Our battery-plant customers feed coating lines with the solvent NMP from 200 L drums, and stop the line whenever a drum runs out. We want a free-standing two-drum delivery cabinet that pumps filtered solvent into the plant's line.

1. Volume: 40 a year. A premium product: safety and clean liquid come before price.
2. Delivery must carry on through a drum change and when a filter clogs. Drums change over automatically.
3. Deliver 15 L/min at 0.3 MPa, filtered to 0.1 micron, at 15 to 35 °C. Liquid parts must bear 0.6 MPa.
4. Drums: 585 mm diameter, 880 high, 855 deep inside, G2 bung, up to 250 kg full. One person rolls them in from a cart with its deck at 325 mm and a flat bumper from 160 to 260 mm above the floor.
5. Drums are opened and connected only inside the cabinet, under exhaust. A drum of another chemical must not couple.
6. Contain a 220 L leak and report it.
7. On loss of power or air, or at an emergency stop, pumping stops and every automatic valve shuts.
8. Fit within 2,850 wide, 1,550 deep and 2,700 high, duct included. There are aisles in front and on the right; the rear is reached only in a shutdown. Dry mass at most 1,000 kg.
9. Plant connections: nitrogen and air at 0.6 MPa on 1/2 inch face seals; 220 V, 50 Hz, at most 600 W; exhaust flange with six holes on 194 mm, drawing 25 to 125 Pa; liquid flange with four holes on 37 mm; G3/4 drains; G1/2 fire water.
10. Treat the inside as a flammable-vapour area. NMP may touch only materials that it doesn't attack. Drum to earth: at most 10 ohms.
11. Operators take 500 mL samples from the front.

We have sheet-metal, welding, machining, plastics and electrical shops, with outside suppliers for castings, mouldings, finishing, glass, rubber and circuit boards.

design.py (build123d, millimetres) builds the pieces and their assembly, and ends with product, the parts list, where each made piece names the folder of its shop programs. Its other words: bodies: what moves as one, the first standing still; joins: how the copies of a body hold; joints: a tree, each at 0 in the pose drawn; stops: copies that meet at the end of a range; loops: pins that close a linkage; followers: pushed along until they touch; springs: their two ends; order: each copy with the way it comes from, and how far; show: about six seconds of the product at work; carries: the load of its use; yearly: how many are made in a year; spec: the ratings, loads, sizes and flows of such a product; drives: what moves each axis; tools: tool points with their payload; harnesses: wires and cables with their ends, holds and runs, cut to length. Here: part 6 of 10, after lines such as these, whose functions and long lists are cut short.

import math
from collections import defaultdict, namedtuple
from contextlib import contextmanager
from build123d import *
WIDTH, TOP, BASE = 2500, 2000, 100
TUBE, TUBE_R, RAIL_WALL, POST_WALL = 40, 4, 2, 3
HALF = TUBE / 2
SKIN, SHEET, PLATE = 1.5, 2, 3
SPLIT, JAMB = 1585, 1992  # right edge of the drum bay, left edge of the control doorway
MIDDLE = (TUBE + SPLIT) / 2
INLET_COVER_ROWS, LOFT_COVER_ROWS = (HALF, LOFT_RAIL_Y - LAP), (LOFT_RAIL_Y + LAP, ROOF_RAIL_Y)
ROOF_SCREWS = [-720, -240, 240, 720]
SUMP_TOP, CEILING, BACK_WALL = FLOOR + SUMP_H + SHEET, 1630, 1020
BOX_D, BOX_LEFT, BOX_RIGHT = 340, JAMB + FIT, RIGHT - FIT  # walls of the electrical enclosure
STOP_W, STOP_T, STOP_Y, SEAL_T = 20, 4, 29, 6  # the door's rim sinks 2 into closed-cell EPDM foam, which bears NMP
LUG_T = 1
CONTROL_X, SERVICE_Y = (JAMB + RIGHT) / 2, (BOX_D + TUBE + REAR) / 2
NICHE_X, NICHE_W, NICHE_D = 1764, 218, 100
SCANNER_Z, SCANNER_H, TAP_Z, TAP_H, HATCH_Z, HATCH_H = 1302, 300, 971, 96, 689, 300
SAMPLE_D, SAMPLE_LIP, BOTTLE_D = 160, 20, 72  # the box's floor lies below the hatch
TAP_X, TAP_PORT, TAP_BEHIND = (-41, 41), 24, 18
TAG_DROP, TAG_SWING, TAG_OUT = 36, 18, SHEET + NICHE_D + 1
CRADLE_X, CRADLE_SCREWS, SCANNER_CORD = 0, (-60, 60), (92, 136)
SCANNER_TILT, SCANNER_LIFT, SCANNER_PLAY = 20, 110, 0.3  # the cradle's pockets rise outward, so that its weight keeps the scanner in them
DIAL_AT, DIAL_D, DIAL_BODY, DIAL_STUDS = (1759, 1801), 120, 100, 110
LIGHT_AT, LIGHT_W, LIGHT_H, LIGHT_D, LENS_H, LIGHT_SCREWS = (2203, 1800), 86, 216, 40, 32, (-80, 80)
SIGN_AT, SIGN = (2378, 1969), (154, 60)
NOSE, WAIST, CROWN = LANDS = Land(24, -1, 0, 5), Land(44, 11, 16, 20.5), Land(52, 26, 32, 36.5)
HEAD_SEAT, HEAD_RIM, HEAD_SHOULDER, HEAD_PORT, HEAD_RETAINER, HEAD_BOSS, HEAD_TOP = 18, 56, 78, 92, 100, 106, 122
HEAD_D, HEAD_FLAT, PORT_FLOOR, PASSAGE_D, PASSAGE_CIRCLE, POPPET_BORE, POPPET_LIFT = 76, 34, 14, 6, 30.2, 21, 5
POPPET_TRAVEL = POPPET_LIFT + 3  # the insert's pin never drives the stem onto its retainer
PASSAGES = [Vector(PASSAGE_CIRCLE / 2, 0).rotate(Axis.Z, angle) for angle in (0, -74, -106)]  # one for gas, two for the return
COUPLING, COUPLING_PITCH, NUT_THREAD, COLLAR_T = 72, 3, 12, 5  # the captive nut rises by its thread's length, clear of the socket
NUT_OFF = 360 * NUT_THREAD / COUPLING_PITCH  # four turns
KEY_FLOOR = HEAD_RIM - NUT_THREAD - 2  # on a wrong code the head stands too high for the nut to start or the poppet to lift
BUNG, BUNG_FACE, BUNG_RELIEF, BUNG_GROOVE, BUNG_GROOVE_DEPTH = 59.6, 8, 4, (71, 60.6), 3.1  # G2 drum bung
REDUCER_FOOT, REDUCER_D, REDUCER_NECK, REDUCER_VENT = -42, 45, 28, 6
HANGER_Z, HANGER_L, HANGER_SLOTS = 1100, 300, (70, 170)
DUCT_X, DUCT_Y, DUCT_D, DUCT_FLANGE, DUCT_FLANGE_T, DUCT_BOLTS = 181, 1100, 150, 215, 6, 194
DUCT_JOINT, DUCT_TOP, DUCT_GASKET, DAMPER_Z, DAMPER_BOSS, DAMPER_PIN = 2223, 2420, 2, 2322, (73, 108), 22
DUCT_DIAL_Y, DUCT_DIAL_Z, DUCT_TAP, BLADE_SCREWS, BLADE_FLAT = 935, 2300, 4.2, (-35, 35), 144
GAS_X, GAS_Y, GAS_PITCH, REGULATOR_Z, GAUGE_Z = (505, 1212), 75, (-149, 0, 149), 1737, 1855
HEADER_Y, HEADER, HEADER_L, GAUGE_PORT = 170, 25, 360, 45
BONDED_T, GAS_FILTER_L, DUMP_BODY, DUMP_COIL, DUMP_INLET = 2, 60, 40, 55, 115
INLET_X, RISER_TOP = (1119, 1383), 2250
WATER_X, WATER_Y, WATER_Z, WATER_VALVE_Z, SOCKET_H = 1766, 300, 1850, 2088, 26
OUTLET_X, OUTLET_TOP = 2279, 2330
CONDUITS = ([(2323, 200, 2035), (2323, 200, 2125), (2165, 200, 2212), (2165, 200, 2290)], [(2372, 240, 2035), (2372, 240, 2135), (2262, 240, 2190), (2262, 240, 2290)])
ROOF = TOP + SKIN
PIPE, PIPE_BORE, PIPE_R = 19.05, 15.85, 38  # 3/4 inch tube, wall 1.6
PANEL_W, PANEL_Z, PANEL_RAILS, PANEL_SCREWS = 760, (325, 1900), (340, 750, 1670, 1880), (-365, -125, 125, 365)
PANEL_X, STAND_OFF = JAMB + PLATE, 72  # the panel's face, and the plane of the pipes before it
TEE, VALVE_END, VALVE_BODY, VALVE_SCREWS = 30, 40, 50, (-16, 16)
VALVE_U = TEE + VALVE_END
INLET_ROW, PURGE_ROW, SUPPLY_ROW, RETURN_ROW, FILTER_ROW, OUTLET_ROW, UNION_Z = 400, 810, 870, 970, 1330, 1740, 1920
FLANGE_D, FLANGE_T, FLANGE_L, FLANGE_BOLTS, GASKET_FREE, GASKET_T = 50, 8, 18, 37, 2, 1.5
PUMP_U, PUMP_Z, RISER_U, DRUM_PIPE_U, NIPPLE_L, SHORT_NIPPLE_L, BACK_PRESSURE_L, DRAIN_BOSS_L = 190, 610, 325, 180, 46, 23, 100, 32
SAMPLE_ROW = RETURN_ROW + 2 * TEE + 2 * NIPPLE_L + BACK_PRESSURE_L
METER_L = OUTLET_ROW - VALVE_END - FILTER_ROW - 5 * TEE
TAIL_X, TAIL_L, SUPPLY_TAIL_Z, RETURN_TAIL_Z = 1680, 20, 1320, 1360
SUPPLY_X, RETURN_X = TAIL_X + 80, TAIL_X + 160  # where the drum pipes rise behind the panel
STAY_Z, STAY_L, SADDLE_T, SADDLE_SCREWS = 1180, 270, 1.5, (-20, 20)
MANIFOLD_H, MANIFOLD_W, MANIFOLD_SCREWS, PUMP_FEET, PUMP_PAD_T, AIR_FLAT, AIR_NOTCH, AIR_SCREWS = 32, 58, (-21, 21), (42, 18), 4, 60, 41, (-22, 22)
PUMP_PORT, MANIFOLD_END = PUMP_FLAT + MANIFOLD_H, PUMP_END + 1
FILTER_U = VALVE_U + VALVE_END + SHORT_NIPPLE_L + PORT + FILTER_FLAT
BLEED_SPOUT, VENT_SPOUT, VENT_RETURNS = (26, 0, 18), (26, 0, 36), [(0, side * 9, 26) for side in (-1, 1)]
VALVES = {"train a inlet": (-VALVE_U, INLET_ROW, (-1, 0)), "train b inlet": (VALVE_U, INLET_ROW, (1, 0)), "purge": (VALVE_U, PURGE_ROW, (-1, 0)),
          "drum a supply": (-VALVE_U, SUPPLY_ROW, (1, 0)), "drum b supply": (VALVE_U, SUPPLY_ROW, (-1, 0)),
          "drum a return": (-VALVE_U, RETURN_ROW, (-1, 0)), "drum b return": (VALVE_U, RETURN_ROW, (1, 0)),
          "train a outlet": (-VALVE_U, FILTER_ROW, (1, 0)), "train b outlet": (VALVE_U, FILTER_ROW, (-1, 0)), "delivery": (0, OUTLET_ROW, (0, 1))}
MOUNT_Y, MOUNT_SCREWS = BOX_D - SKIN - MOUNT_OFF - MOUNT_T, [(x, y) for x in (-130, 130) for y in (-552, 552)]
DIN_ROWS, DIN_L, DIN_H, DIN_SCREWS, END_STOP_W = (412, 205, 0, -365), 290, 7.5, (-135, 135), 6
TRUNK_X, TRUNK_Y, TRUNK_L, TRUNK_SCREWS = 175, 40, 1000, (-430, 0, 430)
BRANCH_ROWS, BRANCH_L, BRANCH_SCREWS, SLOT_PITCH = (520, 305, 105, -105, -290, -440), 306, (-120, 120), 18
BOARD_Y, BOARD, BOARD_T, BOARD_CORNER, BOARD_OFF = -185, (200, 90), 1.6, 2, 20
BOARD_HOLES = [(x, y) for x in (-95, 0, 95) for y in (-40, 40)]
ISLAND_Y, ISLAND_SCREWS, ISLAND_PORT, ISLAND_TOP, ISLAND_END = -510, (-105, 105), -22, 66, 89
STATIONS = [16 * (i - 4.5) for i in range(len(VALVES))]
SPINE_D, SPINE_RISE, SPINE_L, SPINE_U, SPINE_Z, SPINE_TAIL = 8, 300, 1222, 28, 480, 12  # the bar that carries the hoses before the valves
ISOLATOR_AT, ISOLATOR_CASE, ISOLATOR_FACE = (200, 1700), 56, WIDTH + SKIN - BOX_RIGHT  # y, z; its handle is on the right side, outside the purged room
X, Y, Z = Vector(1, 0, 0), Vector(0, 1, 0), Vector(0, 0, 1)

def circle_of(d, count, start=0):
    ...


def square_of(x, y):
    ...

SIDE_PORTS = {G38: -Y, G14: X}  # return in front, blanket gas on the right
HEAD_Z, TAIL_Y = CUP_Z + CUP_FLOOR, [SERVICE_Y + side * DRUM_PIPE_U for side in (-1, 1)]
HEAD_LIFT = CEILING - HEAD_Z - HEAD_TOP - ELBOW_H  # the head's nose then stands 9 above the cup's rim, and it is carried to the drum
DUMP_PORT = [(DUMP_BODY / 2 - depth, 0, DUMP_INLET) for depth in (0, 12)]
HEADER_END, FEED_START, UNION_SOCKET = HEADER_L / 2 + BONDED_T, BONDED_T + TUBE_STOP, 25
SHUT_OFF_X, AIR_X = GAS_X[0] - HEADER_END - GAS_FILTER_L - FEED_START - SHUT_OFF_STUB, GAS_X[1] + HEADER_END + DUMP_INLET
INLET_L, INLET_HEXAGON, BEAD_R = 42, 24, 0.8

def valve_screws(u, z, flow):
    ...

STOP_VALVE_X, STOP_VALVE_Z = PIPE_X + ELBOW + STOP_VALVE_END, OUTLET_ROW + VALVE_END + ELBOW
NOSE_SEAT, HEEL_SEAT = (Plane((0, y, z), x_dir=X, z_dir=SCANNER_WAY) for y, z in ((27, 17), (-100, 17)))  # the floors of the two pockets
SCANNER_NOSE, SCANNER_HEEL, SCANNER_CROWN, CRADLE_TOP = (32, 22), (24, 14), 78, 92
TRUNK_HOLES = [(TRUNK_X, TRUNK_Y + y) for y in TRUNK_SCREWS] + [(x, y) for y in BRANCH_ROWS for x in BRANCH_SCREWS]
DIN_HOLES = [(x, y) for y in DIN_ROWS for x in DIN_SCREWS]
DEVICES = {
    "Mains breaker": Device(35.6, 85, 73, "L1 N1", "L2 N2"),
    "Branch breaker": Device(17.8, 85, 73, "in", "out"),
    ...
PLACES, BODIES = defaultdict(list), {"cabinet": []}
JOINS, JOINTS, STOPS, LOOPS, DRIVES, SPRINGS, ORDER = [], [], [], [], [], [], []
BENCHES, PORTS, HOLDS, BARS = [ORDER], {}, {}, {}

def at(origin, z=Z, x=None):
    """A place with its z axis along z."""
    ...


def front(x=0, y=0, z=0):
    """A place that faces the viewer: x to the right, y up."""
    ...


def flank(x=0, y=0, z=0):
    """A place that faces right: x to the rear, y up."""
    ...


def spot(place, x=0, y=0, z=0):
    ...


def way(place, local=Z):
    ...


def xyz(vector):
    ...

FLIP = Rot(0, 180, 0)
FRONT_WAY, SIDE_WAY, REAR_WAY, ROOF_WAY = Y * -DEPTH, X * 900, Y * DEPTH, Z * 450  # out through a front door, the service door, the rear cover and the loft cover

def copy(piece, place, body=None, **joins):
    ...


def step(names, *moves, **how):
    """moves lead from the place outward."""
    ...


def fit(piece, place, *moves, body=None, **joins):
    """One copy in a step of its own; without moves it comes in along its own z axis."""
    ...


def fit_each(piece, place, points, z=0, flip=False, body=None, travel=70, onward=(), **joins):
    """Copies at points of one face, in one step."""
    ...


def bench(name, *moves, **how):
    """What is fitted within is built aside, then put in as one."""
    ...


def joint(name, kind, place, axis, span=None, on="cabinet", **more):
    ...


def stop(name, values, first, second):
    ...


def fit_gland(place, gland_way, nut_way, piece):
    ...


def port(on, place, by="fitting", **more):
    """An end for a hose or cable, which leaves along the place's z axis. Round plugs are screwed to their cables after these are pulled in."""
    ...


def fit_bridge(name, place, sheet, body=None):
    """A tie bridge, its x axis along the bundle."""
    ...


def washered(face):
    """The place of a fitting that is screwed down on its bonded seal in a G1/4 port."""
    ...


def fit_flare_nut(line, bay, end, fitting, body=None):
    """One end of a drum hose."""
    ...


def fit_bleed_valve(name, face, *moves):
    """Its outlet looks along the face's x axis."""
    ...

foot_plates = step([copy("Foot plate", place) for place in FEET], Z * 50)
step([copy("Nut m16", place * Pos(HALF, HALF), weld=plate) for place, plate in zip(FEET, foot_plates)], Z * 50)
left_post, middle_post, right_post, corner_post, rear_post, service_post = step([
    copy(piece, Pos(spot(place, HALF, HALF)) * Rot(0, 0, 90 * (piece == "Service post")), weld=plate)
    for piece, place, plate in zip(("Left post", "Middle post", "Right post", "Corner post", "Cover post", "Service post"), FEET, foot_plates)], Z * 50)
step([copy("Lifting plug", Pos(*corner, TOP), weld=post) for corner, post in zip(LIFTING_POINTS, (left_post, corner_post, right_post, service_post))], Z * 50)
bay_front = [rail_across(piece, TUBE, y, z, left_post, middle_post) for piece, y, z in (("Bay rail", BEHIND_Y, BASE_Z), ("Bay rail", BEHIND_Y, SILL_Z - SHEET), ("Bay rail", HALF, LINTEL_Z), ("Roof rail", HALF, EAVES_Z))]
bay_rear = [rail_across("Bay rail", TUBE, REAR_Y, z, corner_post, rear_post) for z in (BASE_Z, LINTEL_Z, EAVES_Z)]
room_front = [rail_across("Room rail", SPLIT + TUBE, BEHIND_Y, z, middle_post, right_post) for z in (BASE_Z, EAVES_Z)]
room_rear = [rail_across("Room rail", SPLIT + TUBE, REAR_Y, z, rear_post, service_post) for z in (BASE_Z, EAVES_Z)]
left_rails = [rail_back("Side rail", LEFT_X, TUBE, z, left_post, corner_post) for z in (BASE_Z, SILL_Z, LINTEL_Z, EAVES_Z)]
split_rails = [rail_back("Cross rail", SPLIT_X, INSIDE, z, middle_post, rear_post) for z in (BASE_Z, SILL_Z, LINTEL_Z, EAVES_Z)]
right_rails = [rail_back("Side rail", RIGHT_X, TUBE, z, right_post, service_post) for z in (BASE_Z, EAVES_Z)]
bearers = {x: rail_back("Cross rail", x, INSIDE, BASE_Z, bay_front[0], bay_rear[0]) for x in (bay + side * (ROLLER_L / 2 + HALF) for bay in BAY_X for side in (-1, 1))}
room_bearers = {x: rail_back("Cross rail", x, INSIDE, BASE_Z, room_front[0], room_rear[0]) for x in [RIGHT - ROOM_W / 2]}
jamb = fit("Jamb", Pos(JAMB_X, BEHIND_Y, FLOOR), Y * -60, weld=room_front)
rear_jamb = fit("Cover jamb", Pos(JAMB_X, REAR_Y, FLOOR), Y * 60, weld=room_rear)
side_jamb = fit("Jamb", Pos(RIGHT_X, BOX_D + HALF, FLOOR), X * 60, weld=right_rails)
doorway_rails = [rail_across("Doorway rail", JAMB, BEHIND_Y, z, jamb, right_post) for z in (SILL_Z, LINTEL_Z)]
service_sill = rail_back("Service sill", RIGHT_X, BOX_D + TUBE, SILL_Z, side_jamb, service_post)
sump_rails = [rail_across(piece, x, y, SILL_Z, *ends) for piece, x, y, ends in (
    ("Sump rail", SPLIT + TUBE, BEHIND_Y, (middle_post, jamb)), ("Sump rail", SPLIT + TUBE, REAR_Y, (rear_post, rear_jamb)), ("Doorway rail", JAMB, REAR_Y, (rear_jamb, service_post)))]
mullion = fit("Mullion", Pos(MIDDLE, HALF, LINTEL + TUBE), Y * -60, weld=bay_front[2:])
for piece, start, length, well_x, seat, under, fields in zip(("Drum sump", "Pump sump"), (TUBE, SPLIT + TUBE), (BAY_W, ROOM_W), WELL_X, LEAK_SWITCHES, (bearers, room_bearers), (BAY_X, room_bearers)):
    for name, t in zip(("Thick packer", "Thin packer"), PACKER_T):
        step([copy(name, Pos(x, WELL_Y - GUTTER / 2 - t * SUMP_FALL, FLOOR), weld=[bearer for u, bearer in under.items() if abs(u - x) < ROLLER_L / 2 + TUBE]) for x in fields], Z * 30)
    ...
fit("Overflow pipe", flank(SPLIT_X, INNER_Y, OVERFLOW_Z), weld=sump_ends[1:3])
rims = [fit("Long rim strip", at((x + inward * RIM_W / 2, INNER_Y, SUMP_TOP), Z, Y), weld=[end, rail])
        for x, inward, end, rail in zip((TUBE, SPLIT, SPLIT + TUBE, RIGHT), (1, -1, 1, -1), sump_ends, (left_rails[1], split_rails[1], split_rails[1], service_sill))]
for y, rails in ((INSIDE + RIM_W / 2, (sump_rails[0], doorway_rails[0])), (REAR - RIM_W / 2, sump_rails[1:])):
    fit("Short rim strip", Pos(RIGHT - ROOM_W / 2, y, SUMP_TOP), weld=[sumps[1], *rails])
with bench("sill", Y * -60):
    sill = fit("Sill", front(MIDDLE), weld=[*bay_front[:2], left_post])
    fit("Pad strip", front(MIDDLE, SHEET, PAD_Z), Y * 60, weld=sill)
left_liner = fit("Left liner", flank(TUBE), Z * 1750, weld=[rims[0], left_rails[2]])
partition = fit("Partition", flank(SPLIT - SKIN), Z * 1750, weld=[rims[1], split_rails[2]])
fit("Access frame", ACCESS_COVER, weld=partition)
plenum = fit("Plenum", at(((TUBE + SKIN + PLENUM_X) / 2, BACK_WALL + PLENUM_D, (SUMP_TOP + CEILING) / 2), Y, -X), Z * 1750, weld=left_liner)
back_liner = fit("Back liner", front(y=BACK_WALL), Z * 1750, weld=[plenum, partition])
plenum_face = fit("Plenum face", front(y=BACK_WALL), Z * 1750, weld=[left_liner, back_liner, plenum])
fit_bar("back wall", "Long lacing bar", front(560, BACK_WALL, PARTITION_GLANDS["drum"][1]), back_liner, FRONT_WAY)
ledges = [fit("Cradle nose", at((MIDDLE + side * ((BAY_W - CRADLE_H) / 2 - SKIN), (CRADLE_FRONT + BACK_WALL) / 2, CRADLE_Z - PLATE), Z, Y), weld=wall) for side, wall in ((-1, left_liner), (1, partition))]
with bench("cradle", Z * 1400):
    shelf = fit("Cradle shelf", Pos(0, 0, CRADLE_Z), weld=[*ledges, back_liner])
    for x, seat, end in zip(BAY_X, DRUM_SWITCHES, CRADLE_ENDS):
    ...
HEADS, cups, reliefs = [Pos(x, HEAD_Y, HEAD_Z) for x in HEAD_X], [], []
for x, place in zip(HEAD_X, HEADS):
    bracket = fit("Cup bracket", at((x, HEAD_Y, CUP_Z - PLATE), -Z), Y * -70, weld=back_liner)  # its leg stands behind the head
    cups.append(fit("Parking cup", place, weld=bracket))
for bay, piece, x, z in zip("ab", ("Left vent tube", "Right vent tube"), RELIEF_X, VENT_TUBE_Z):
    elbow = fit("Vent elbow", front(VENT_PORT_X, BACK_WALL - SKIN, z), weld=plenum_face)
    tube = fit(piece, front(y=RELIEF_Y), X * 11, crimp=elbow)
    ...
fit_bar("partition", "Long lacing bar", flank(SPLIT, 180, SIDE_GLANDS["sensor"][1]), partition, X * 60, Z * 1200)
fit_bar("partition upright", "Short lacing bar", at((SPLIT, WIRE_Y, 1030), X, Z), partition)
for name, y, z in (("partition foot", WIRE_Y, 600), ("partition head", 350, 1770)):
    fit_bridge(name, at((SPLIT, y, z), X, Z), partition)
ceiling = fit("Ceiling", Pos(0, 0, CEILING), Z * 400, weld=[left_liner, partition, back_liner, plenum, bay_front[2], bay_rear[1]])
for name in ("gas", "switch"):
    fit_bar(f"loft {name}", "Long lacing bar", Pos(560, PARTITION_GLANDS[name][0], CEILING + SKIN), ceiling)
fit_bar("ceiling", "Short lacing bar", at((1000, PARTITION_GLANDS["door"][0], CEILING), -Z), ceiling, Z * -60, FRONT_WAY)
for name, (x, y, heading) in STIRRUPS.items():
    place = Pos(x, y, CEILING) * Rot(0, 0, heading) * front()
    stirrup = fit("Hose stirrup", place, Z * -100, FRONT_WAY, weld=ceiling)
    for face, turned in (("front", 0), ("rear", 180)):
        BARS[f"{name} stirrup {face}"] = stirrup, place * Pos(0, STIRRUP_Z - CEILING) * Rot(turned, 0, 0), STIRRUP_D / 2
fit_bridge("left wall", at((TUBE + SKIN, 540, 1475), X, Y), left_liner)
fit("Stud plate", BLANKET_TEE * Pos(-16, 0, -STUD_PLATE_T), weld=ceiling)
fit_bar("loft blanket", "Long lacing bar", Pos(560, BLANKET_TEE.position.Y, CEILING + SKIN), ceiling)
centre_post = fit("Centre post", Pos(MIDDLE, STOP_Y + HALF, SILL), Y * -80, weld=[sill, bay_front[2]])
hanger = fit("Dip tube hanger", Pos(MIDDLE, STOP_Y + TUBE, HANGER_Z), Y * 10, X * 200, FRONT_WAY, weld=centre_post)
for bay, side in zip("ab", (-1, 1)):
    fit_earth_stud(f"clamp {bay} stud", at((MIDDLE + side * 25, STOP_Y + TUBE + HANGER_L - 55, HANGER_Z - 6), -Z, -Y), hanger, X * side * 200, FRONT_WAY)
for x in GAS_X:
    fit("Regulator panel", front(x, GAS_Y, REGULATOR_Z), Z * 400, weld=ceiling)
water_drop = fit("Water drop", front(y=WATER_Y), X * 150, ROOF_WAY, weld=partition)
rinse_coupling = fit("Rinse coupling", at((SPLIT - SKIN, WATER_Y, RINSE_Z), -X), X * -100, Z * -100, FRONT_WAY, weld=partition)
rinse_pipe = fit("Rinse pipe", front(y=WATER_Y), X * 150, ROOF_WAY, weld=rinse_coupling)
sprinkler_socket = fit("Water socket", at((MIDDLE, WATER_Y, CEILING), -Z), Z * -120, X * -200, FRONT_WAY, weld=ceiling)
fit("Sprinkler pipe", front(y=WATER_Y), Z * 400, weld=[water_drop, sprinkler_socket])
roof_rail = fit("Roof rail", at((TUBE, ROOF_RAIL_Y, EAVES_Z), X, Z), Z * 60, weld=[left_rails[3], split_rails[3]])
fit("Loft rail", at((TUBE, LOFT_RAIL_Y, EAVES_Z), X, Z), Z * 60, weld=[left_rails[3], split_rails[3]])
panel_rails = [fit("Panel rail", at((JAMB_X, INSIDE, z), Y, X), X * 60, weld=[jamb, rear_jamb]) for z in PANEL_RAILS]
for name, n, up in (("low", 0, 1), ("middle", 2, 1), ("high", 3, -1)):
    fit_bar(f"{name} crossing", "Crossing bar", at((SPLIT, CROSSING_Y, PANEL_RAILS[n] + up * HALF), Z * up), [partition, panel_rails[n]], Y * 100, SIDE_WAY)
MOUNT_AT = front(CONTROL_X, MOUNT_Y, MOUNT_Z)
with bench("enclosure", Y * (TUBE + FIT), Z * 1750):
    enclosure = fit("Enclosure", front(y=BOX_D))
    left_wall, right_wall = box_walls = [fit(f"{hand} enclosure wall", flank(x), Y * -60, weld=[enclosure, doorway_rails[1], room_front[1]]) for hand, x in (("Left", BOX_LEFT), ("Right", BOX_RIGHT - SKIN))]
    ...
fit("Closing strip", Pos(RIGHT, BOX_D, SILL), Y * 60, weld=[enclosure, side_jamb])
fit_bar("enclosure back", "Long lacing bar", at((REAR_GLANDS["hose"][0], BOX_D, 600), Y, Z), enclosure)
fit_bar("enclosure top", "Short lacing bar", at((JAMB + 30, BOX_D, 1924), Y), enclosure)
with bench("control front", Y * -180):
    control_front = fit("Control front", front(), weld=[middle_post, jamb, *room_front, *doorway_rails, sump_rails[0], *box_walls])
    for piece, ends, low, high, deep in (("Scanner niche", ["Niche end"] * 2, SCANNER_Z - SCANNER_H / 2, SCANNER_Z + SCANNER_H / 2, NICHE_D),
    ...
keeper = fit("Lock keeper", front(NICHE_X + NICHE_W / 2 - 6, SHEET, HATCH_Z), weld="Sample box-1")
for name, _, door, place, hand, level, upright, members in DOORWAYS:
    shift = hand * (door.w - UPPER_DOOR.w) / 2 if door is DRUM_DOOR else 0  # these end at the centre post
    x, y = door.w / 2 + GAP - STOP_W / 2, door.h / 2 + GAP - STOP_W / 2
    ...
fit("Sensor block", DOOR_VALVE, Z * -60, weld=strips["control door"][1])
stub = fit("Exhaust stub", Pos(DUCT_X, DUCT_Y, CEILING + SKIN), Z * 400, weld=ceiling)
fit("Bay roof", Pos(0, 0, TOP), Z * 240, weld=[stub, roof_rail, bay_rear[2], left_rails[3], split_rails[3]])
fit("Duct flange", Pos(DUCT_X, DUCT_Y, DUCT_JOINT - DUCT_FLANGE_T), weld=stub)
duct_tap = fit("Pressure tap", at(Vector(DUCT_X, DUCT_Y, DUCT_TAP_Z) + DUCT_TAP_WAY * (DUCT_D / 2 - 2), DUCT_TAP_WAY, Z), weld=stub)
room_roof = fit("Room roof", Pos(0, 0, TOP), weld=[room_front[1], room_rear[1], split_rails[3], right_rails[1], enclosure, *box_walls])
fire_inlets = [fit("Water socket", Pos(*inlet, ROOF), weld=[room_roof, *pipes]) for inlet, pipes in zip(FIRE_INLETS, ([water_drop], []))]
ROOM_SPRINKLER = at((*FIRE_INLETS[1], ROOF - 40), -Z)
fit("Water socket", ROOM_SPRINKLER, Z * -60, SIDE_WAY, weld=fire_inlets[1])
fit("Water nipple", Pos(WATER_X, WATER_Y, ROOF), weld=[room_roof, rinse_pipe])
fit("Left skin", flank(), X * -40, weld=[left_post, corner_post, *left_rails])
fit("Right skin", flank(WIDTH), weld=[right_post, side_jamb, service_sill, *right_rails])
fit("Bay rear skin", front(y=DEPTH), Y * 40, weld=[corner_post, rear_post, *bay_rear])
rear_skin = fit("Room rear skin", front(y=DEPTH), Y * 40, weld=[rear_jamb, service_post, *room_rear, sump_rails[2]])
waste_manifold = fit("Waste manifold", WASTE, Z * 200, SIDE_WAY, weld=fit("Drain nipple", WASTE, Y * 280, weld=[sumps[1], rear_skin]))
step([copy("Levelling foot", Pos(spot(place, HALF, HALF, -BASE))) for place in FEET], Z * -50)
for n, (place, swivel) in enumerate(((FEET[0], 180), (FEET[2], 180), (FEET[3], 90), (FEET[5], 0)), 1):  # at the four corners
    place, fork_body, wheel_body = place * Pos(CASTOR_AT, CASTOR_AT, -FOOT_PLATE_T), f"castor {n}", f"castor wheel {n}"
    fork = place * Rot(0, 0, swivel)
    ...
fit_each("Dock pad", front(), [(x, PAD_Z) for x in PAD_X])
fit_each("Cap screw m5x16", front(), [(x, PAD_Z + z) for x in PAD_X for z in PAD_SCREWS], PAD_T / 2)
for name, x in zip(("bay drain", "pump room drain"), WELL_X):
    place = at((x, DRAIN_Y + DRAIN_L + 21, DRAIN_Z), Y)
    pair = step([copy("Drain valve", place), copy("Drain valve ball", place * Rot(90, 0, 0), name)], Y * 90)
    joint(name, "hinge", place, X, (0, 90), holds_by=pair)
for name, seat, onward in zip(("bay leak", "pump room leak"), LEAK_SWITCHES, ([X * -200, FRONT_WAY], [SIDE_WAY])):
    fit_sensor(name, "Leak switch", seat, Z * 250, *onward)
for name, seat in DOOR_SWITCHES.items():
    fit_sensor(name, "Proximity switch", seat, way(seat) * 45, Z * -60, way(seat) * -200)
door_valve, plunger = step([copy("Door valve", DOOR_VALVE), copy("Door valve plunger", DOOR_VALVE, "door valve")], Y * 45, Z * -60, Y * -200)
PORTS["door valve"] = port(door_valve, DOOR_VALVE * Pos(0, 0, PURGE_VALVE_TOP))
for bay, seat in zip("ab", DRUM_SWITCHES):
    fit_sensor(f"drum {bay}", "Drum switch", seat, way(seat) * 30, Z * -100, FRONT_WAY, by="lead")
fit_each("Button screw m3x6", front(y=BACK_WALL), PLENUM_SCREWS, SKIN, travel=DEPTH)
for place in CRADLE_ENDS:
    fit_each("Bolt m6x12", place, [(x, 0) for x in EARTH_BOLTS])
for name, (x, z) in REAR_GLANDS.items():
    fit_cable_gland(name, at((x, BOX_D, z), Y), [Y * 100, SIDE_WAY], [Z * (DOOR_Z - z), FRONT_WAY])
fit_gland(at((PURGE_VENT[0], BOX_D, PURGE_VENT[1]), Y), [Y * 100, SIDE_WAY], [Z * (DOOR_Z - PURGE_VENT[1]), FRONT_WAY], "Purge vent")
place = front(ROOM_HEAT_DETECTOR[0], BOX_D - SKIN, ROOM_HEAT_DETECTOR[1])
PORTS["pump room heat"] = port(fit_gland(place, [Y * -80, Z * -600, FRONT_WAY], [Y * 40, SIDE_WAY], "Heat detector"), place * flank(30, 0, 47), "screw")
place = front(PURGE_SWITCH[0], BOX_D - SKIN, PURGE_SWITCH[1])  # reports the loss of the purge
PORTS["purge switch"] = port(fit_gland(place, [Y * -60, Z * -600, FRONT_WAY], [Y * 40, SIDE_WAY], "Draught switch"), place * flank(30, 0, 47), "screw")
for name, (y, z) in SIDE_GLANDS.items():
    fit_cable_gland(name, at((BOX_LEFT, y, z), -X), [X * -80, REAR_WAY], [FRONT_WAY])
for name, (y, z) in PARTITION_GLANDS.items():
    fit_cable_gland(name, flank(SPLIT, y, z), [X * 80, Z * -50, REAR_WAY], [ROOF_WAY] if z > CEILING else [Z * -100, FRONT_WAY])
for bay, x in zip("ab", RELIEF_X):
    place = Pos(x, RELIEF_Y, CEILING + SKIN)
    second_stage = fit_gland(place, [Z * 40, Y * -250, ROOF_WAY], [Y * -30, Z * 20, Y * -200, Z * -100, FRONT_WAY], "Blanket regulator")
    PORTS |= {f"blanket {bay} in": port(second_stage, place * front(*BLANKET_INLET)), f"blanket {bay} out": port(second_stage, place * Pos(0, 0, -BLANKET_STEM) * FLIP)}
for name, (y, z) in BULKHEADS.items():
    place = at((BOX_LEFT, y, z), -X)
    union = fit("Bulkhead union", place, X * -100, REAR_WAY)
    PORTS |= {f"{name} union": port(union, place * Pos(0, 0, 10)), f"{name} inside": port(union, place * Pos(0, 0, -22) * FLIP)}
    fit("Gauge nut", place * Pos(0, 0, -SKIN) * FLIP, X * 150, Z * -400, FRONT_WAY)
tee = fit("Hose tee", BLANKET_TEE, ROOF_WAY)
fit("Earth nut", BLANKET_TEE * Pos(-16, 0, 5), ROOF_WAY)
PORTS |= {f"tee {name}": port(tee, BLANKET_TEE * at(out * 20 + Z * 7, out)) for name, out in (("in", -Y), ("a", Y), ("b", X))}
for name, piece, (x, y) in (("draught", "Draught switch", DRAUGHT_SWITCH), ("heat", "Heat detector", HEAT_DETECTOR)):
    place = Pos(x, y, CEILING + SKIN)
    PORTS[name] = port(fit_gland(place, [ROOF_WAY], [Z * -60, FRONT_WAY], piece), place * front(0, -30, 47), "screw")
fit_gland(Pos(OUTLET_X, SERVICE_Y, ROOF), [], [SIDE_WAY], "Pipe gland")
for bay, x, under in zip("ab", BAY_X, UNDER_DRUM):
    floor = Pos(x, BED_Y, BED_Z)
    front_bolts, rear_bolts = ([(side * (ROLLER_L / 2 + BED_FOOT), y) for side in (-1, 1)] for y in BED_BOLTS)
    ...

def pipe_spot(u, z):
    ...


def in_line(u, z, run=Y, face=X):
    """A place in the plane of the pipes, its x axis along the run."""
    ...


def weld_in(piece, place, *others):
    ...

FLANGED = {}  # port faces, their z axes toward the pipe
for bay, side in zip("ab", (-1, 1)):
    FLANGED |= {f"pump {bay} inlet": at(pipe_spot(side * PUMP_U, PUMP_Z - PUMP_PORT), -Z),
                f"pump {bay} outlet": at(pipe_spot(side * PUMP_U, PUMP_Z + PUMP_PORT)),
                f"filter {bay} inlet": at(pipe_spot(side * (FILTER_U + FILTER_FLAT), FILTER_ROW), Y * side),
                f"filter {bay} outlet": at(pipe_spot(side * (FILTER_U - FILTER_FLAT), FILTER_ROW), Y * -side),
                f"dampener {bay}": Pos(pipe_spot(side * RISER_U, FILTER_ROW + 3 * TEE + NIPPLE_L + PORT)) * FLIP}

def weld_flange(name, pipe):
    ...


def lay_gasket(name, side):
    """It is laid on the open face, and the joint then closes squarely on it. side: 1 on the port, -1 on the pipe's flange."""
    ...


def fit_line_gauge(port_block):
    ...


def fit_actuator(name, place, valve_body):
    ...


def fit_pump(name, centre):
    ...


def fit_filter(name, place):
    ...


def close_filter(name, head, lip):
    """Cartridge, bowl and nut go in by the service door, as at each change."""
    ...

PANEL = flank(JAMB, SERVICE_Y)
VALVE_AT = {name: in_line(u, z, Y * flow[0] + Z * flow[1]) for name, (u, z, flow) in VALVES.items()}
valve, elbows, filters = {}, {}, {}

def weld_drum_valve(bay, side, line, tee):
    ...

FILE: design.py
with bench("process module", X * 900):
    panel = fit("Process panel", PANEL)
    for name, u in (("panel foot front", -275), ("panel foot rear", 0)):
        fit_bridge(name, PANEL * Pos(u, PANEL_Z[0] + 25, PLATE), panel)
    BRACKETS = {side: at(pipe_spot(side * PUMP_U, PUMP_Z - PUMP_PORT - PUMP_PAD_T), Z, -Y) for side in (-1, 1)}
    for place in BRACKETS.values():
        weld_in("Pump bracket", place, panel)
    step([copy("Valve spacer", place * Pos(0, 0, -STAND_OFF)) for place in VALVE_AT.values()], X * 120)
    with bench("pipework", X * 200):
        inlet_cross = weld_in("Weld cross", in_line(0, INLET_ROW))
        LOW_POINT = at(pipe_spot(0, INLET_ROW - TEE), -Z)
        weld_in("Drain boss", LOW_POINT, inlet_cross)
        last = weld_in("Suction pipe", Pos(pipe_spot(0, INLET_ROW + TEE)), inlet_cross)
        purge_tee = weld_in("Weld tee", in_line(0, PURGE_ROW, -Z), last)
        supply_tee = weld_in("Weld tee", in_line(0, SUPPLY_ROW, -Y), purge_tee)
        valve["purge"] = weld_in("Valve body", VALVE_AT["purge"], purge_tee)
        place = at(pipe_spot(VALVE_U + VALVE_END, PURGE_ROW), Y)
        PORTS["purge check"] = port(weld_in("Purge check valve", place, valve["purge"]), place * Pos(0, 0, 40))
        for bay, side in zip("ab", (-1, 1)):
            plane, inlet, outlet = in_line(0, 0, Y * side, X * side), f"train {bay} inlet", f"train {bay} outlet"
            valve[inlet] = weld_in("Valve body", VALVE_AT[inlet], inlet_cross)
            weld_flange(f"pump {bay} inlet", weld_in("Pump inlet pipe", plane, valve[inlet]))
            weld_drum_valve(bay, side, "supply", supply_tee)
    with bench("clean pipework", X * 200):
        cross = weld_in("Weld cross", in_line(0, FILTER_ROW))
        last = weld_in("Return pipe", Pos(pipe_spot(0, SAMPLE_ROW + TEE)), cross)
        last = weld_in("Port block", in_line(0, SAMPLE_ROW, Z, -X), last)
        last = weld_in("Pipe nipple", Pos(pipe_spot(0, SAMPLE_ROW - TEE - NIPPLE_L)), last)
        last = weld_in("Back pressure regulator", in_line(0, (RETURN_ROW + SAMPLE_ROW) / 2, -Z), last)
        place = in_line(0, RETURN_ROW + TEE + NIPPLE_L / 2, -Z)
        last = weld_in("Vent return", place, last)
        PORTS |= {f"filter {bay} gas return": port(last, place * Pos(mouth)) for bay, mouth in zip("ab", VENT_RETURNS)}
        return_tee = weld_in("Weld tee", in_line(0, RETURN_ROW), last)
        last, INSTRUMENTS = cross, [in_line(0, FILTER_ROW + n * TEE, Z) for n in (2, 4)]
        for place in INSTRUMENTS:
            last = weld_in("Port block", place, last)
        last = weld_in("Flow meter", in_line(0, OUTLET_ROW - VALVE_END - METER_L / 2, Z), last)
        PORTS["flow"] = port(last, PLACES["Flow meter"][0] * at((0, 42, 46), Y), "M12 4", keyed="labelled with its instrument")
        valve["delivery"] = weld_in("Valve body", VALVE_AT["delivery"], last)
        last = weld_in("Pipe elbow", in_line(0, STOP_VALVE_Z, X, Y), valve["delivery"])
        place = at((STOP_VALVE_X, SERVICE_Y, STOP_VALVE_Z), Y)
        pair = step([copy("Outlet valve", place, weld=last), copy("Outlet valve ball", place, "outlet valve")], X * 160)
        joint("outlet valve", "hinge", place, Z, (0, 90), holds_by=pair)
        delivery_pipe = weld_in("Pipe elbow", at((OUTLET_X, SERVICE_Y, STOP_VALVE_Z), Y, -X), pair[0])
        for bay, side in zip("ab", (-1, 1)):
            outlet = f"train {bay} outlet"
            valve[outlet] = weld_in("Valve body", VALVE_AT[outlet], cross)
            last = weld_in("Short nipple", at(pipe_spot(side * (VALVE_U + VALVE_END), FILTER_ROW), Y * side), valve[outlet])
            weld_flange(f"filter {bay} outlet", last)
            weld_drum_valve(bay, side, "return", return_tee)
    place, legs = PANEL * at((SPINE_U, SPINE_Z, PLATE), Z, Y), [(0, 0), (SPINE_L, 0)]
    with bench("hose bar", X * 200):
        hose_bar = fit("Hose bar", place)
        for name, turned in (("spine", 0), ("spine side", -90), ("spine rear", 90)):  # cables lie before it, air and waste hoses on its two sides
            BARS[name] = hose_bar, place * Pos(0, 0, SPINE_RISE) * Rot(turned, 0, 0), SPINE_D / 2
        step([copy("Nut m8", place * Pos(*leg)) for leg in legs], X * -40)
    fit_each("Nut m8", place, legs, -PLATE, True)
    fit_each("Cap screw m6x60", PANEL, [each for row in VALVES.values() for each in valve_screws(*row)], flip=True)
    for bay, side, y in zip("ab", (-1, 1), TAIL_Y):
        fit("Pipe stay", at((JAMB, y + side * (PIPE / 2 + HALF), STAY_Z), -X, Y * -side), weld=panel)
        for line, x, tail_z in (("return", RETURN_X, RETURN_TAIL_Z), ("supply", SUPPLY_X, SUPPLY_TAIL_Z)):
            last = fit(f"Drum {line} pipe", front(y=y), X * -100, weld=elbows[bay, line])
            saddle = at((x, y + side * PIPE / 2, STAY_Z), Y * -side)
            fit("Saddle clip", saddle, clamp=last)
            fit_each("Button screw m5x10", saddle, [(u, 0) for u in SADDLE_SCREWS], SADDLE_T)
            fit_flare_nut(line, bay, "cabinet", fit(f"{line.capitalize()} tail", at((TAIL_X, y, tail_z), -X), weld=last))
        place = at((SUPPLY_X, y, STAY_Z - 60), Z, -X)
        PORTS[f"empty {bay}"] = port(fit("Empty sensor", place, X * -60, snap=last), place * flank(47), "M12 4")
        fit("Pump pad", BRACKETS[side], Z * 10, X * 120)
        lay_gasket(f"pump {bay} inlet", -1)
        with bench(f"pump {bay}", Z * 5, X * 250):
            fit_pump(f"pump {bay}", pipe_spot(side * PUMP_U, PUMP_Z))
        fit_each("Cap screw m6x16", BRACKETS[side], square_of(*PUMP_FEET), -PLATE, True, travel=30)
        fit("Filter spacer", in_line(side * FILTER_U, FILTER_ROW) * Pos(0, 0, -STAND_OFF), X * 200)
        lay_gasket(f"filter {bay} outlet", -1)
        with bench(f"filter {bay}", Y * side * 5, X * 250):
            filters[f"filter {bay}"] = fit_filter(f"filter {bay}", in_line(side * FILTER_U, FILTER_ROW, Y * side, -Z))
        fit_each("Cap screw m6x35", PANEL, valve_screws(side * FILTER_U, FILTER_ROW, (1, 0)), flip=True)
        lay_gasket(f"pump {bay} outlet", 1)
        lay_gasket(f"filter {bay} inlet", 1)
        gauge_block = in_line(side * RISER_U, FILTER_ROW + 2 * TEE, Z)
        with bench(f"discharge {bay}", (Z + Y * side) * 5, X * 200):
            pipe = weld_in("Discharge pipe", in_line(0, 0, Y * side, X * side))
            weld_flange(f"pump {bay} outlet", pipe)
            tee = weld_in("Weld tee", in_line(side * RISER_U, FILTER_ROW, Z * side), pipe)
            last = weld_in("Short nipple", at(pipe_spot(side * (RISER_U - TEE), FILTER_ROW), Y * -side), tee)
            weld_flange(f"filter {bay} inlet", last)
            last = weld_in("Pipe nipple", Pos(pipe_spot(side * RISER_U, FILTER_ROW + 3 * TEE)), weld_in("Port block", gauge_block, tee))
            weld_flange(f"dampener {bay}", last)
        lay_gasket(f"dampener {bay}", -1)
        fit("Dampener", FLANGED[f"dampener {bay}"] * FLIP)
        fit_line_gauge(gauge_block)  # shows what is shut in between the pump and the train's outlet valve
    for seat in FLANGED.values():
        for x, y in circle_of(FLANGE_BOLTS, 4, 45):
            aside = way(seat, (x, y, 0))
            fit("Cap screw m5x16", seat * Pos(x, y, GASKET_T + FLANGE_T), way(seat) * 17, aside - X * aside.X, X * 200)
    for name, place in VALVE_AT.items():
        fit_actuator(name, place, valve[name])
    fit_line_gauge(INSTRUMENTS[0])
    seat = washered(INSTRUMENTS[1] * Pos(0, 0, 20))
    PORTS["pressure"] = port(fit("Pressure transmitter", seat), seat * Pos(0, 0, 71), "M12 4", keyed="labelled with its instrument")
    sample_connector = fit("Sample connector", washered(in_line(0, SAMPLE_ROW, Z, -X) * Pos(0, 0, 20)))
fit_each("Button screw m5x10", PANEL, [(u, z) for u in PANEL_SCREWS for z in PANEL_RAILS], PLATE, travel=600)
fit_bleed_valve("low point", LOW_POINT * Pos(0, 0, DRAIN_BOSS_L), Z * -15, X * 150, Z * 100, SIDE_WAY)
for name, parts in filters.items():
    close_filter(name, *parts)
union = fit("Outlet union", Pos(OUTLET_X, SERVICE_Y, UNION_Z), Z * 20, Y * 60, Z * -80, SIDE_WAY, crimp=delivery_pipe)
with bench("outlet riser", Z * 100):
    riser = fit("Outlet riser", Pos(OUTLET_X, SERVICE_Y, UNION_Z + 20), crimp=union)
    outlet_flange = fit("Pipe flange", at((OUTLET_X, SERVICE_Y, OUTLET_TOP), -Z), Z * 40, weld=riser)

# ---------------------------------------------------------------- dispense heads, hoses and dip tubes
for bay, place, cup, relief, slot_y, side in zip("ab", HEADS, cups, reliefs, HANGER_SLOTS, (-1, 1)):
    body, poppet_body, nut_body = f"head {bay}", f"head {bay} poppet", f"head {bay} nut"
    with bench(body, Z * (HEAD_RIM + 4), Y * -130, Z * -150, FRONT_WAY):
        head = fit("Head body", place, body=body)
        fit("Head plug", place * Pos(PASSAGES[0] + Z * WAIST.shoulder), Z * -40, body=body, weld=head)
        with bench(poppet_body, Z * 130):
            poppet = fit("Head poppet", place, body=poppet_body)
            seal = fit("Poppet seal", place * Pos(0, 0, HEAD_SEAT), Z * -25, body=poppet_body, press=poppet)
        spring = fit("Poppet spring", place * Pos(0, 0, HEAD_SEAT + 12), Z * 100, body=body)
        retainer = fit("Spring retainer", place * Pos(0, 0, HEAD_RETAINER), body=body, press=head)
        coupling_nut = fit("Coupling nut", place, Z * -80, body=nut_body)
        collar = fit("Head collar", place * Pos(0, 0, HEAD_RIM), Z * -70, body=body, snap=head)
        fit("Key ring", place * Pos(0, 0, KEY_FLOOR), Z * -55, body=body, snap=head)
        for piece, land in (("Head seal", CROWN), ("Waist seal", WAIST), ("Nose seal", NOSE)):
            fit(piece, place * Pos(0, 0, land.seal), Z * -45, body=body, press=head)
        elbow = fit("Supply elbow", place * Pos(0, 0, HEAD_TOP) * Rot(0, 0, 180), body=body)
        fit_flare_nut("supply", bay, "head", elbow, body)
        for line, out in zip(("return", "gas"), SIDE_PORTS.values()):
            connector = fit(f"{line.capitalize()} connector", place * at(out * HEAD_FLAT + Z * HEAD_PORT, out, out.cross(Z)), body=body)
            fit_flare_nut(line, bay, "head", connector, body)
    fit_flare_nut("gas", bay, "cabinet", relief)
    joint(nut_body, "screw", place, Z, (0, NUT_OFF), pitch=COUPLING_PITCH, comes_out=True, holds_by=[coupling_nut, collar])
    stop(nut_body, [0], coupling_nut, collar)
    stop(nut_body, [NUT_OFF], coupling_nut, head)
    joint(body, "slide", place, Z, (0, HEAD_LIFT), comes_out=True, after={nut_body: NUT_OFF}, holds_by="hand")  # with its freed nut it lifts clear of the cup, and is then taken forward
    stop(body, [0], collar, cup)
    stop(body, [HEAD_LIFT], elbow, ceiling)
    joint(poppet_body, "slide", place, Z, (0, POPPET_TRAVEL), body)
    stop(poppet_body, [0], seal, head)
    stop(poppet_body, [POPPET_TRAVEL], poppet, retainer)
    SPRINGS.append({"copy": spring, "from": [poppet_body, xyz(spot(place, z=HEAD_SEAT + 12))], "to": [body, xyz(spot(place, z=HEAD_RETAINER))]})
    hung = Pos(MIDDLE, STOP_Y + TUBE + slot_y, HANGER_Z - REDUCER_FOOT)
    with bench(f"dip tube {bay}", Z * 110, X * side * 200, FRONT_WAY):
        insert = fit("Drum insert", hung)
        fit("Lifter pin", hung, weld=insert)
        dip_stub = fit("Dip tube stub", hung, Z * -20, weld=insert)
        fit("Foam reducer", hung, Z * -100, weld=insert, rests=hanger)
        fit("Bung seal", hung * Pos(0, 0, BUNG_FACE + BUNG_GROOVE_DEPTH - 2), Z * -120, press=insert)
        fit("Dip tube ferrule", hung, Z * -800, crimp=fit("Dip tube", hung, Z * -40, press=dip_stub))
    parked = Pos(MIDDLE + side * 25, STOP_Y + TUBE + HANGER_L + 6, HANGER_Z - 3)
    PORTS[f"clamp {bay}"] = port(fit("Earth clamp", parked, Y * 40, X * side * 200, FRONT_WAY, clamp=hanger), parked * at((0, 101, -27), Y), "lead")

# ---------------------------------------------------------------- sampling
TAPS = front(NICHE_X, SHEET + NICHE_D, TAP_Z)
taps, tap_nuts = [], []
for name, pieces, x, turned in (("sample cock", ("Sample cock", "Sample cock plug", "Sample cock handle"), TAP_X[0], 0), ("sample valve", ("Sample valve", "Sample valve needle", "Sample valve knob"), TAP_X[1], 180)):
    place = TAPS * Pos(x, 0) * Rot(0, 0, turned)
    pair = step([copy(pieces[0], place), copy(pieces[1], place, name)], Y * 50)
    tap_nuts.append(fit("Tap nut", place * Pos(0, 0, SKIN), Y * -110))
    fit(pieces[2], place, body=name)
    joint(name, "screw", place, Z, (0, 720), pitch=1, holds_by=pair) if turned else joint(name, "hinge", place, Z, (0, 90), holds_by=pair)
    taps.append(pair[0])
fit("Sample link", TAPS, Y * 30, crimp=taps)
fit("Sample spout", Pos(spot(TAPS, TAP_X[1], 10 - TAP_PORT, -TAP_BEHIND)), Z * -125, Y * -140, crimp=taps[1])
step([copy("Sample hose", Pos(), crimp=[sample_connector, taps[0]])], in_place="threaded")
fit("Sample bottle", BOTTLE, Z * (SAMPLE_LIP + 2), Y * -170, rests=box_floor)
for x, side, tap_nut in zip(TAP_X, (-1, 1), tap_nuts):  # two tags hang from each tap
    place = TAPS * Pos(x, 0) * Rot(0, 0, -side * TAG_SWING)
    eye = front(*spot(place, 0, -TAG_DROP, TAG_OUT)) * Rot(0, 0, 7)
    step([copy("Tag wire", place, tie=[tap_nut, fit("Status tag", eye), fit("Valve tag", eye)])], in_place="tied")

# ---------------------------------------------------------------- gas loft and roof lines
connectors = {}
for x, feed, inlet_end, duties in zip(GAS_X, ("Nitrogen feed", "Air feed"), (-X, X), (("blanket", "line purge", "enclosure purge"), ("pump a air", "pump b air", "pilot air"))):
    regulators = []
    for shift, duty in zip(GAS_PITCH, duties):
        place, dial, name = front(x + shift, GAS_Y, REGULATOR_Z), front(x + shift, GAS_Y, GAUGE_Z), f"{duty} knob"
        gauge = copy("Gauge case", dial)
        step([gauge, copy("Gauge face", dial), copy("Gauge glass", dial, crimp=gauge)], Y * -100)
        fit("Gauge nut", dial * Pos(0, 0, -SHEET) * FLIP)
        with bench(f"{duty} regulator", Y * 70, Z * 330):
            pair = step([copy("Regulator", place), copy("Regulator knob", place, name)], Y * 50)
            fit("Gauge tube", place, Z * 30, crimp=[pair[0], gauge])
        fit("Regulator nut", place)
        joint(name, "hinge", place, Z, holds_by=pair)
        regulators.append(pair[0])
        PORTS[duty] = port(pair[0], place * at((0, -40, -GAUGE_PORT), -Y))
    place = front(x, HEADER_Y, REGULATOR_Z)
    with bench(f"{feed.lower()} header", Y * 30, Z * 300):
        header = fit("Gas header", place)
        for shift, regulator in zip(GAS_PITCH, regulators):
            fit("Header stub", place * Pos(shift, 0), weld=header, crimp=regulator)
        seat = washered(place * at(inlet_end * HEADER_L / 2, inlet_end))
        if feed == "Air feed":
            PORTS["dump"] = port(fit("Dump valve", seat, crimp=fit("Header connector", seat)), seat * front(45, -27, DUMP_COIL), "M12 4")
            seat = washered(seat * at(DUMP_PORT[0], X))
        else:
            fit("Gas filter", seat)
            seat = washered(seat * Pos(0, 0, GAS_FILTER_L))
        connector = fit("Header connector", seat)
        if feed == "Nitrogen feed":
            shut_off = at((SHUT_OFF_X, HEADER_Y, REGULATOR_Z), -Y, -X)
            connector, ball = step([copy("Nitrogen valve", shut_off, crimp=connector), copy("Nitrogen valve ball", shut_off, "nitrogen valve")], X * -30)
            joint("nitrogen valve", "hinge", shut_off, Z, (0, 90), holds_by=[connector, ball])
        connectors[feed] = connector, way(seat)
        seat = washered(place * at(-inlet_end * HEADER_L / 2, -inlet_end))
        PORTS[feed.lower()] = port(fit("Pressure switch", seat), seat * Pos(0, 0, 66), "M12 4", keyed="labelled with its gas")
feeds = [fit(feed, front(y=HEADER_Y), out * 20, Z * 300, crimp=connector) for feed, (connector, out) in connectors.items()]
with bench("inlet cover", Z * 60):  # the unions are made up from behind, before the loft cover goes on
    fit("Inlet cover", Pos(0, 0, TOP))
    unions = [fit("Roof union", Pos(x, HEADER_Y, ROOF), crimp=feed) for x, feed in zip(INLET_X, feeds)]
    fit_each("Lock nut", Pos(0, HEADER_Y, TOP), [(x, 0) for x in INLET_X], flip=True)
fit_each("Button screw m5x10", Pos(MIDDLE, 0, ROOF), [(x, y) for x in ROOF_SCREWS for y in INLET_COVER_ROWS])
for gas, x, union in zip(("nitrogen", "air"), INLET_X, unions):
    with bench(f"{gas} riser", Z * 60):
        riser = fit("Gas riser", Pos(x, HEADER_Y, ROOF + UNION_SOCKET), crimp=union)
        fit("Gas inlet", Pos(x, HEADER_Y, RISER_TOP + INLET_L), weld=riser)
place = Pos(WATER_X, WATER_Y, WATER_VALVE_Z)
pair = step([copy("Water valve", place), copy("Water valve handle", place, "water valve")], Z * 40)
joint("water valve", "hinge", place, Y, (0, 90), holds_by=pair)
fit("Sprinkler", at((MIDDLE, WATER_Y, CEILING - SOCKET_H), -Z), Z * -120, X * -200, FRONT_WAY)
fit("Sprinkler", ROOM_SPRINKLER * Pos(0, 0, SOCKET_H), Z * -30, SIDE_WAY)
fit("Water riser", place * Pos(0, 0, 40), glue=pair[0])
for piece, corners in zip(("Power conduit", "Signal conduit"), CONDUITS):
    place = Pos(*corners[0][:2], ROOF)
    connector = fit_gland(place, [], [Z * -20, Y * -30, Z * -600, FRONT_WAY], "Conduit connector")
    fit(piece, Pos(), crimp=connector)
    HOLDS[f"{piece.lower()} gland"] = {"by": connector, "at": xyz(spot(place, z=20)), "along": xyz(Z)}
    PORTS[piece.lower()] = {"by": "open", "at": list(corners[-1]), "out": xyz(-Z)}


# ---------------------------------------------------------------- exhaust damper
def fit_dial(place, travel, *onward):
    case = step([copy(piece, place) for piece in ("Dial case", "Dial face", "Dial mask", "Dial glass")], way(place) * 60)[0]
    fit_each("Nut m4", place, circle_of(DIAL_STUDS, 3, 90), -SHEET, True, travel=travel, onward=onward)
    return case


DAMPER = front(DUCT_X, DUCT_Y, DAMPER_Z)
fit("Duct gasket", Pos(DUCT_X, DUCT_Y, DUCT_JOINT))
with bench("damper", Z * 120):
    spool = fit("Damper body", Pos(DAMPER.position))
    fit("Duct flange", Pos(DUCT_X, DUCT_Y, DUCT_JOINT + DUCT_GASKET), Z * -30, weld=spool)
    top_flange = fit("Duct flange", Pos(DUCT_X, DUCT_Y, DUCT_TOP - DUCT_FLANGE_T), weld=spool)
    boss = fit("Damper boss", DAMPER, weld=spool)
    fit("Damper boss", DAMPER * FLIP, weld=spool)
    quadrant = fit("Damper quadrant", DAMPER * Pos(0, 0, DAMPER_BOSS[1]), weld=boss)
    washer = fit("Damper washer", DAMPER * Pos(0, 0, DAMPER_BOSS[1] + PLATE))
    with bench("damper shaft", Y * -250):
        lever_at = DAMPER * Pos(0, 0, DAMPER_BOSS[1] + PLATE + 1)
        shaft = fit("Damper shaft", DAMPER, body="damper")
        lever = fit("Damper lever", lever_at, body="damper", weld=shaft)
        pin = fit("Damper pin", lever_at * Pos(0, -DAMPER_PIN, PLATE - 8), body="damper", press=lever)
    fit("Wave washer m8", DAMPER * FLIP * Pos(0, 0, DAMPER_BOSS[1]), body="damper")
    fit("Lock nut m8", DAMPER * FLIP * Pos(0, 0, DAMPER_BOSS[1] + 0.5), body="damper")
    blade = flank(DUCT_X + 2, DUCT_Y, DAMPER_Z)
    fit("Damper blade", blade, Z * 180, body="damper")
    fit_each("Button screw m4x8", blade, [(y, 0) for y in BLADE_SCREWS], SHEET, body="damper", travel=12)
    fit("Dial bracket", front(DUCT_X, DUCT_DIAL_Y, DUCT_DIAL_Z), weld=top_flange)
    duct_dial = fit_dial(front(DUCT_X, DUCT_DIAL_Y, DUCT_DIAL_Z), 30, X * 250)
joint("damper", "hinge", DAMPER, Z, (0, 90), holds_by=[washer, lever])
stop("damper", [0, 90], pin, quadrant)
for x, y in circle_of(DUCT_BOLTS, 6):
    below, above = (at((DUCT_X + x, DUCT_Y + y, DUCT_JOINT + z), out, -X) for z, out in ((-DUCT_FLANGE_T, -Z), (DUCT_GASKET + DUCT_FLANGE_T, Z)))
    bonded = math.isclose(x, -DUCT_BOLTS / 2)  # the left bolt clamps both lugs of the lead that bridges the gasket
    bolt = fit("Bolt m8x25", below * Pos(0, 0, LUG_T * bonded), Z * -40, Vector(x, y) * 2)
    fit("Nut m8", above * Pos(0, 0, LUG_T * bonded), Z * 15, Vector(x, y) * 2)
    if bonded:
        PORTS |= {name: port(bolt, seat * at((0, 0, 0), X, Z), "ring M8") for name, seat in (("stub lug", below), ("damper lug", above))}
step([copy("Dial hose", Pos(), press=[duct_tap, duct_dial])], in_place="threaded")

# ---------------------------------------------------------------- electrics
place = flank(BOX_RIGHT, *ISOLATOR_AT)
pair = step([copy("Isolator", place), copy("Isolator handle", place, "isolator")], X * 70)
fit("Gland nut", place * Pos(0, 0, -SKIN) * FLIP, X * -100, Z * -500, FRONT_WAY)
joint("isolator", "hinge", place, Z, (0, 90), holds_by=pair)
PORTS["Q1"] = port(pair[0], place * Pos(0, 0, -6) * FLIP, "screw", pitch=3.5)
DIN_DEVICES = ([("F1", "Mains breaker", -108), ("G1", "Power supply", -56), ("F2", "Branch breaker", -18), ("F3", "Branch breaker", 0), ("K1", "Safety relay", 58.5)],
               [("A1", "Controller", -72), ("A2", "Digital module", 19), ("A3", "Analogue module", 77.5)],
               [*((f"B{n + 1}", "Barrier", 21 * n - 96) for n in range(5)), ("B0", "Barrier feed", 9)],
               [("XE", "Earth block", -31.5), ("X24", "Terminal block", 0), ("X0", "Terminal block", 42)])
UNITS = {}
with bench("mounting plate", Y * -30, Z * -15, Y * -320):
    fit("Mounting plate", MOUNT_AT)
    din_rails = fit_each("Din rail", MOUNT_AT, [(0, y) for y in DIN_ROWS])
    fit_each("Button screw m4x8", MOUNT_AT, DIN_HOLES, 1)
    for rail, y, devices in zip(din_rails, DIN_ROWS, DIN_DEVICES):
        for tag, piece, x in devices:
            UNITS[tag] = fit(piece, MOUNT_AT * Pos(x, y, DIN_H), snap=rail), DEVICES[piece], x, y
        beside = [x + side * (DEVICES[piece].w + END_STOP_W) / 2 for _, piece, x in devices for side in (-1, 1)]
        row_ends = [(u, y) for u in beside if sum(abs(u - x) < DEVICES[piece].w / 2 + END_STOP_W for _, piece, x in devices) == 1]
        fit_each("Rail end stop", MOUNT_AT, row_ends, DIN_H, snap=rail)
    fit_each("Board standoff", MOUNT_AT * Pos(0, BOARD_Y), BOARD_HOLES)
    board = fit("Interface board", MOUNT_AT * Pos(0, BOARD_Y, BOARD_OFF))
    fit_each("Button screw m3x6", MOUNT_AT * Pos(0, BOARD_Y), BOARD_HOLES, BOARD_OFF + BOARD_T)
    island = fit("Pilot island", MOUNT_AT * Pos(0, ISLAND_Y))
    PORTS |= {f"{name} pilot": port(island, MOUNT_AT * Pos(x, ISLAND_Y + ISLAND_PORT, ISLAND_TOP)) for name, x in zip(VALVES, STATIONS)}
    PORTS["island air"] = port(island, MOUNT_AT * Pos(-ISLAND_END, ISLAND_Y + ISLAND_PORT, 40))
    PORTS["island"] = port(island, MOUNT_AT * at((ISLAND_END, ISLAND_Y + 10, 24), Z, Y), "D-sub 15")
    fit_each("Button screw m5x10", MOUNT_AT, [(x, ISLAND_Y) for x in ISLAND_SCREWS], 6)
    DUCTS = [("Long duct", MOUNT_AT * Pos(TRUNK_X, TRUNK_Y) * Rot(0, 0, 90))] + [("Short duct", MOUNT_AT * Pos(0, y)) for y in BRANCH_ROWS]
    ducts = step([copy(piece, place) for piece, place in DUCTS], Y * -130)
    fit_each("Button screw m4x8", MOUNT_AT, TRUNK_HOLES, 1.5)
    step([copy(f"{piece} lid", place, clamp=duct) for (piece, place), duct in zip(DUCTS, ducts)], Y * -80)
fit_each("Bolt m6x12", MOUNT_AT, MOUNT_SCREWS)

place = front(DIAL_AT[0], 0, DIAL_AT[1])
PORTS["dial"] = port(fit_dial(place, 50, X * 100, Z * -40, REAR_WAY), place * flank(49, 0, -35))
LIGHT = front(LIGHT_AT[0], 0, LIGHT_AT[1])
step([copy("Signal light", LIGHT), copy("Light cover", LIGHT), *(copy(f"{colour} lens", LIGHT * Pos(0, n * LENS_H)) for n, colour in enumerate(("Green", "Amber", "Red"), -1))], Y * -30)
fit_each("Button screw m4x8", LIGHT, [(0, y) for y in LIGHT_SCREWS], -SHEET, True, onward=[Z * -500, FRONT_WAY])
PORTS["light"] = port("Signal light-1", LIGHT * FLIP, "screw", pitch=2)
fit("Name plate", front(SIGN_AT[0], 0, SIGN_AT[1]), glue=control_front)
SCANNER_AT = front(NICHE_X + CRADLE_X, SHEET + NICHE_D - SKIN, SCANNER_Z)
GROMMET = SCANNER_AT * Pos(SCANNER_CORD[0] - CRADLE_X, SCANNER_CORD[1])
HOLDS["scanner grommet"] = {"by": fit("Cord grommet", GROMMET), "at": xyz(GROMMET.position), "along": xyz(Y)}
scanner_cradle, scanner = step([copy("Scanner cradle", SCANNER_AT), copy("Scanner", SCANNER_AT, "scanner")], Y * -110)
joint("scanner", "slide", SCANNER_AT * NOSE_SEAT.location, Z, (0, SCANNER_LIFT), loose=True)
stop("scanner", [0], scanner, scanner_cradle)
fit_each("Button screw m4x8", SCANNER_AT, [(0, y) for y in CRADLE_SCREWS], -SKIN, True, onward=[X * -350, FRONT_WAY])
PORTS["scanner"] = port(scanner_cradle, SCANNER_AT * at((-6, CRADLE_TOP, 14), Y), "lead")
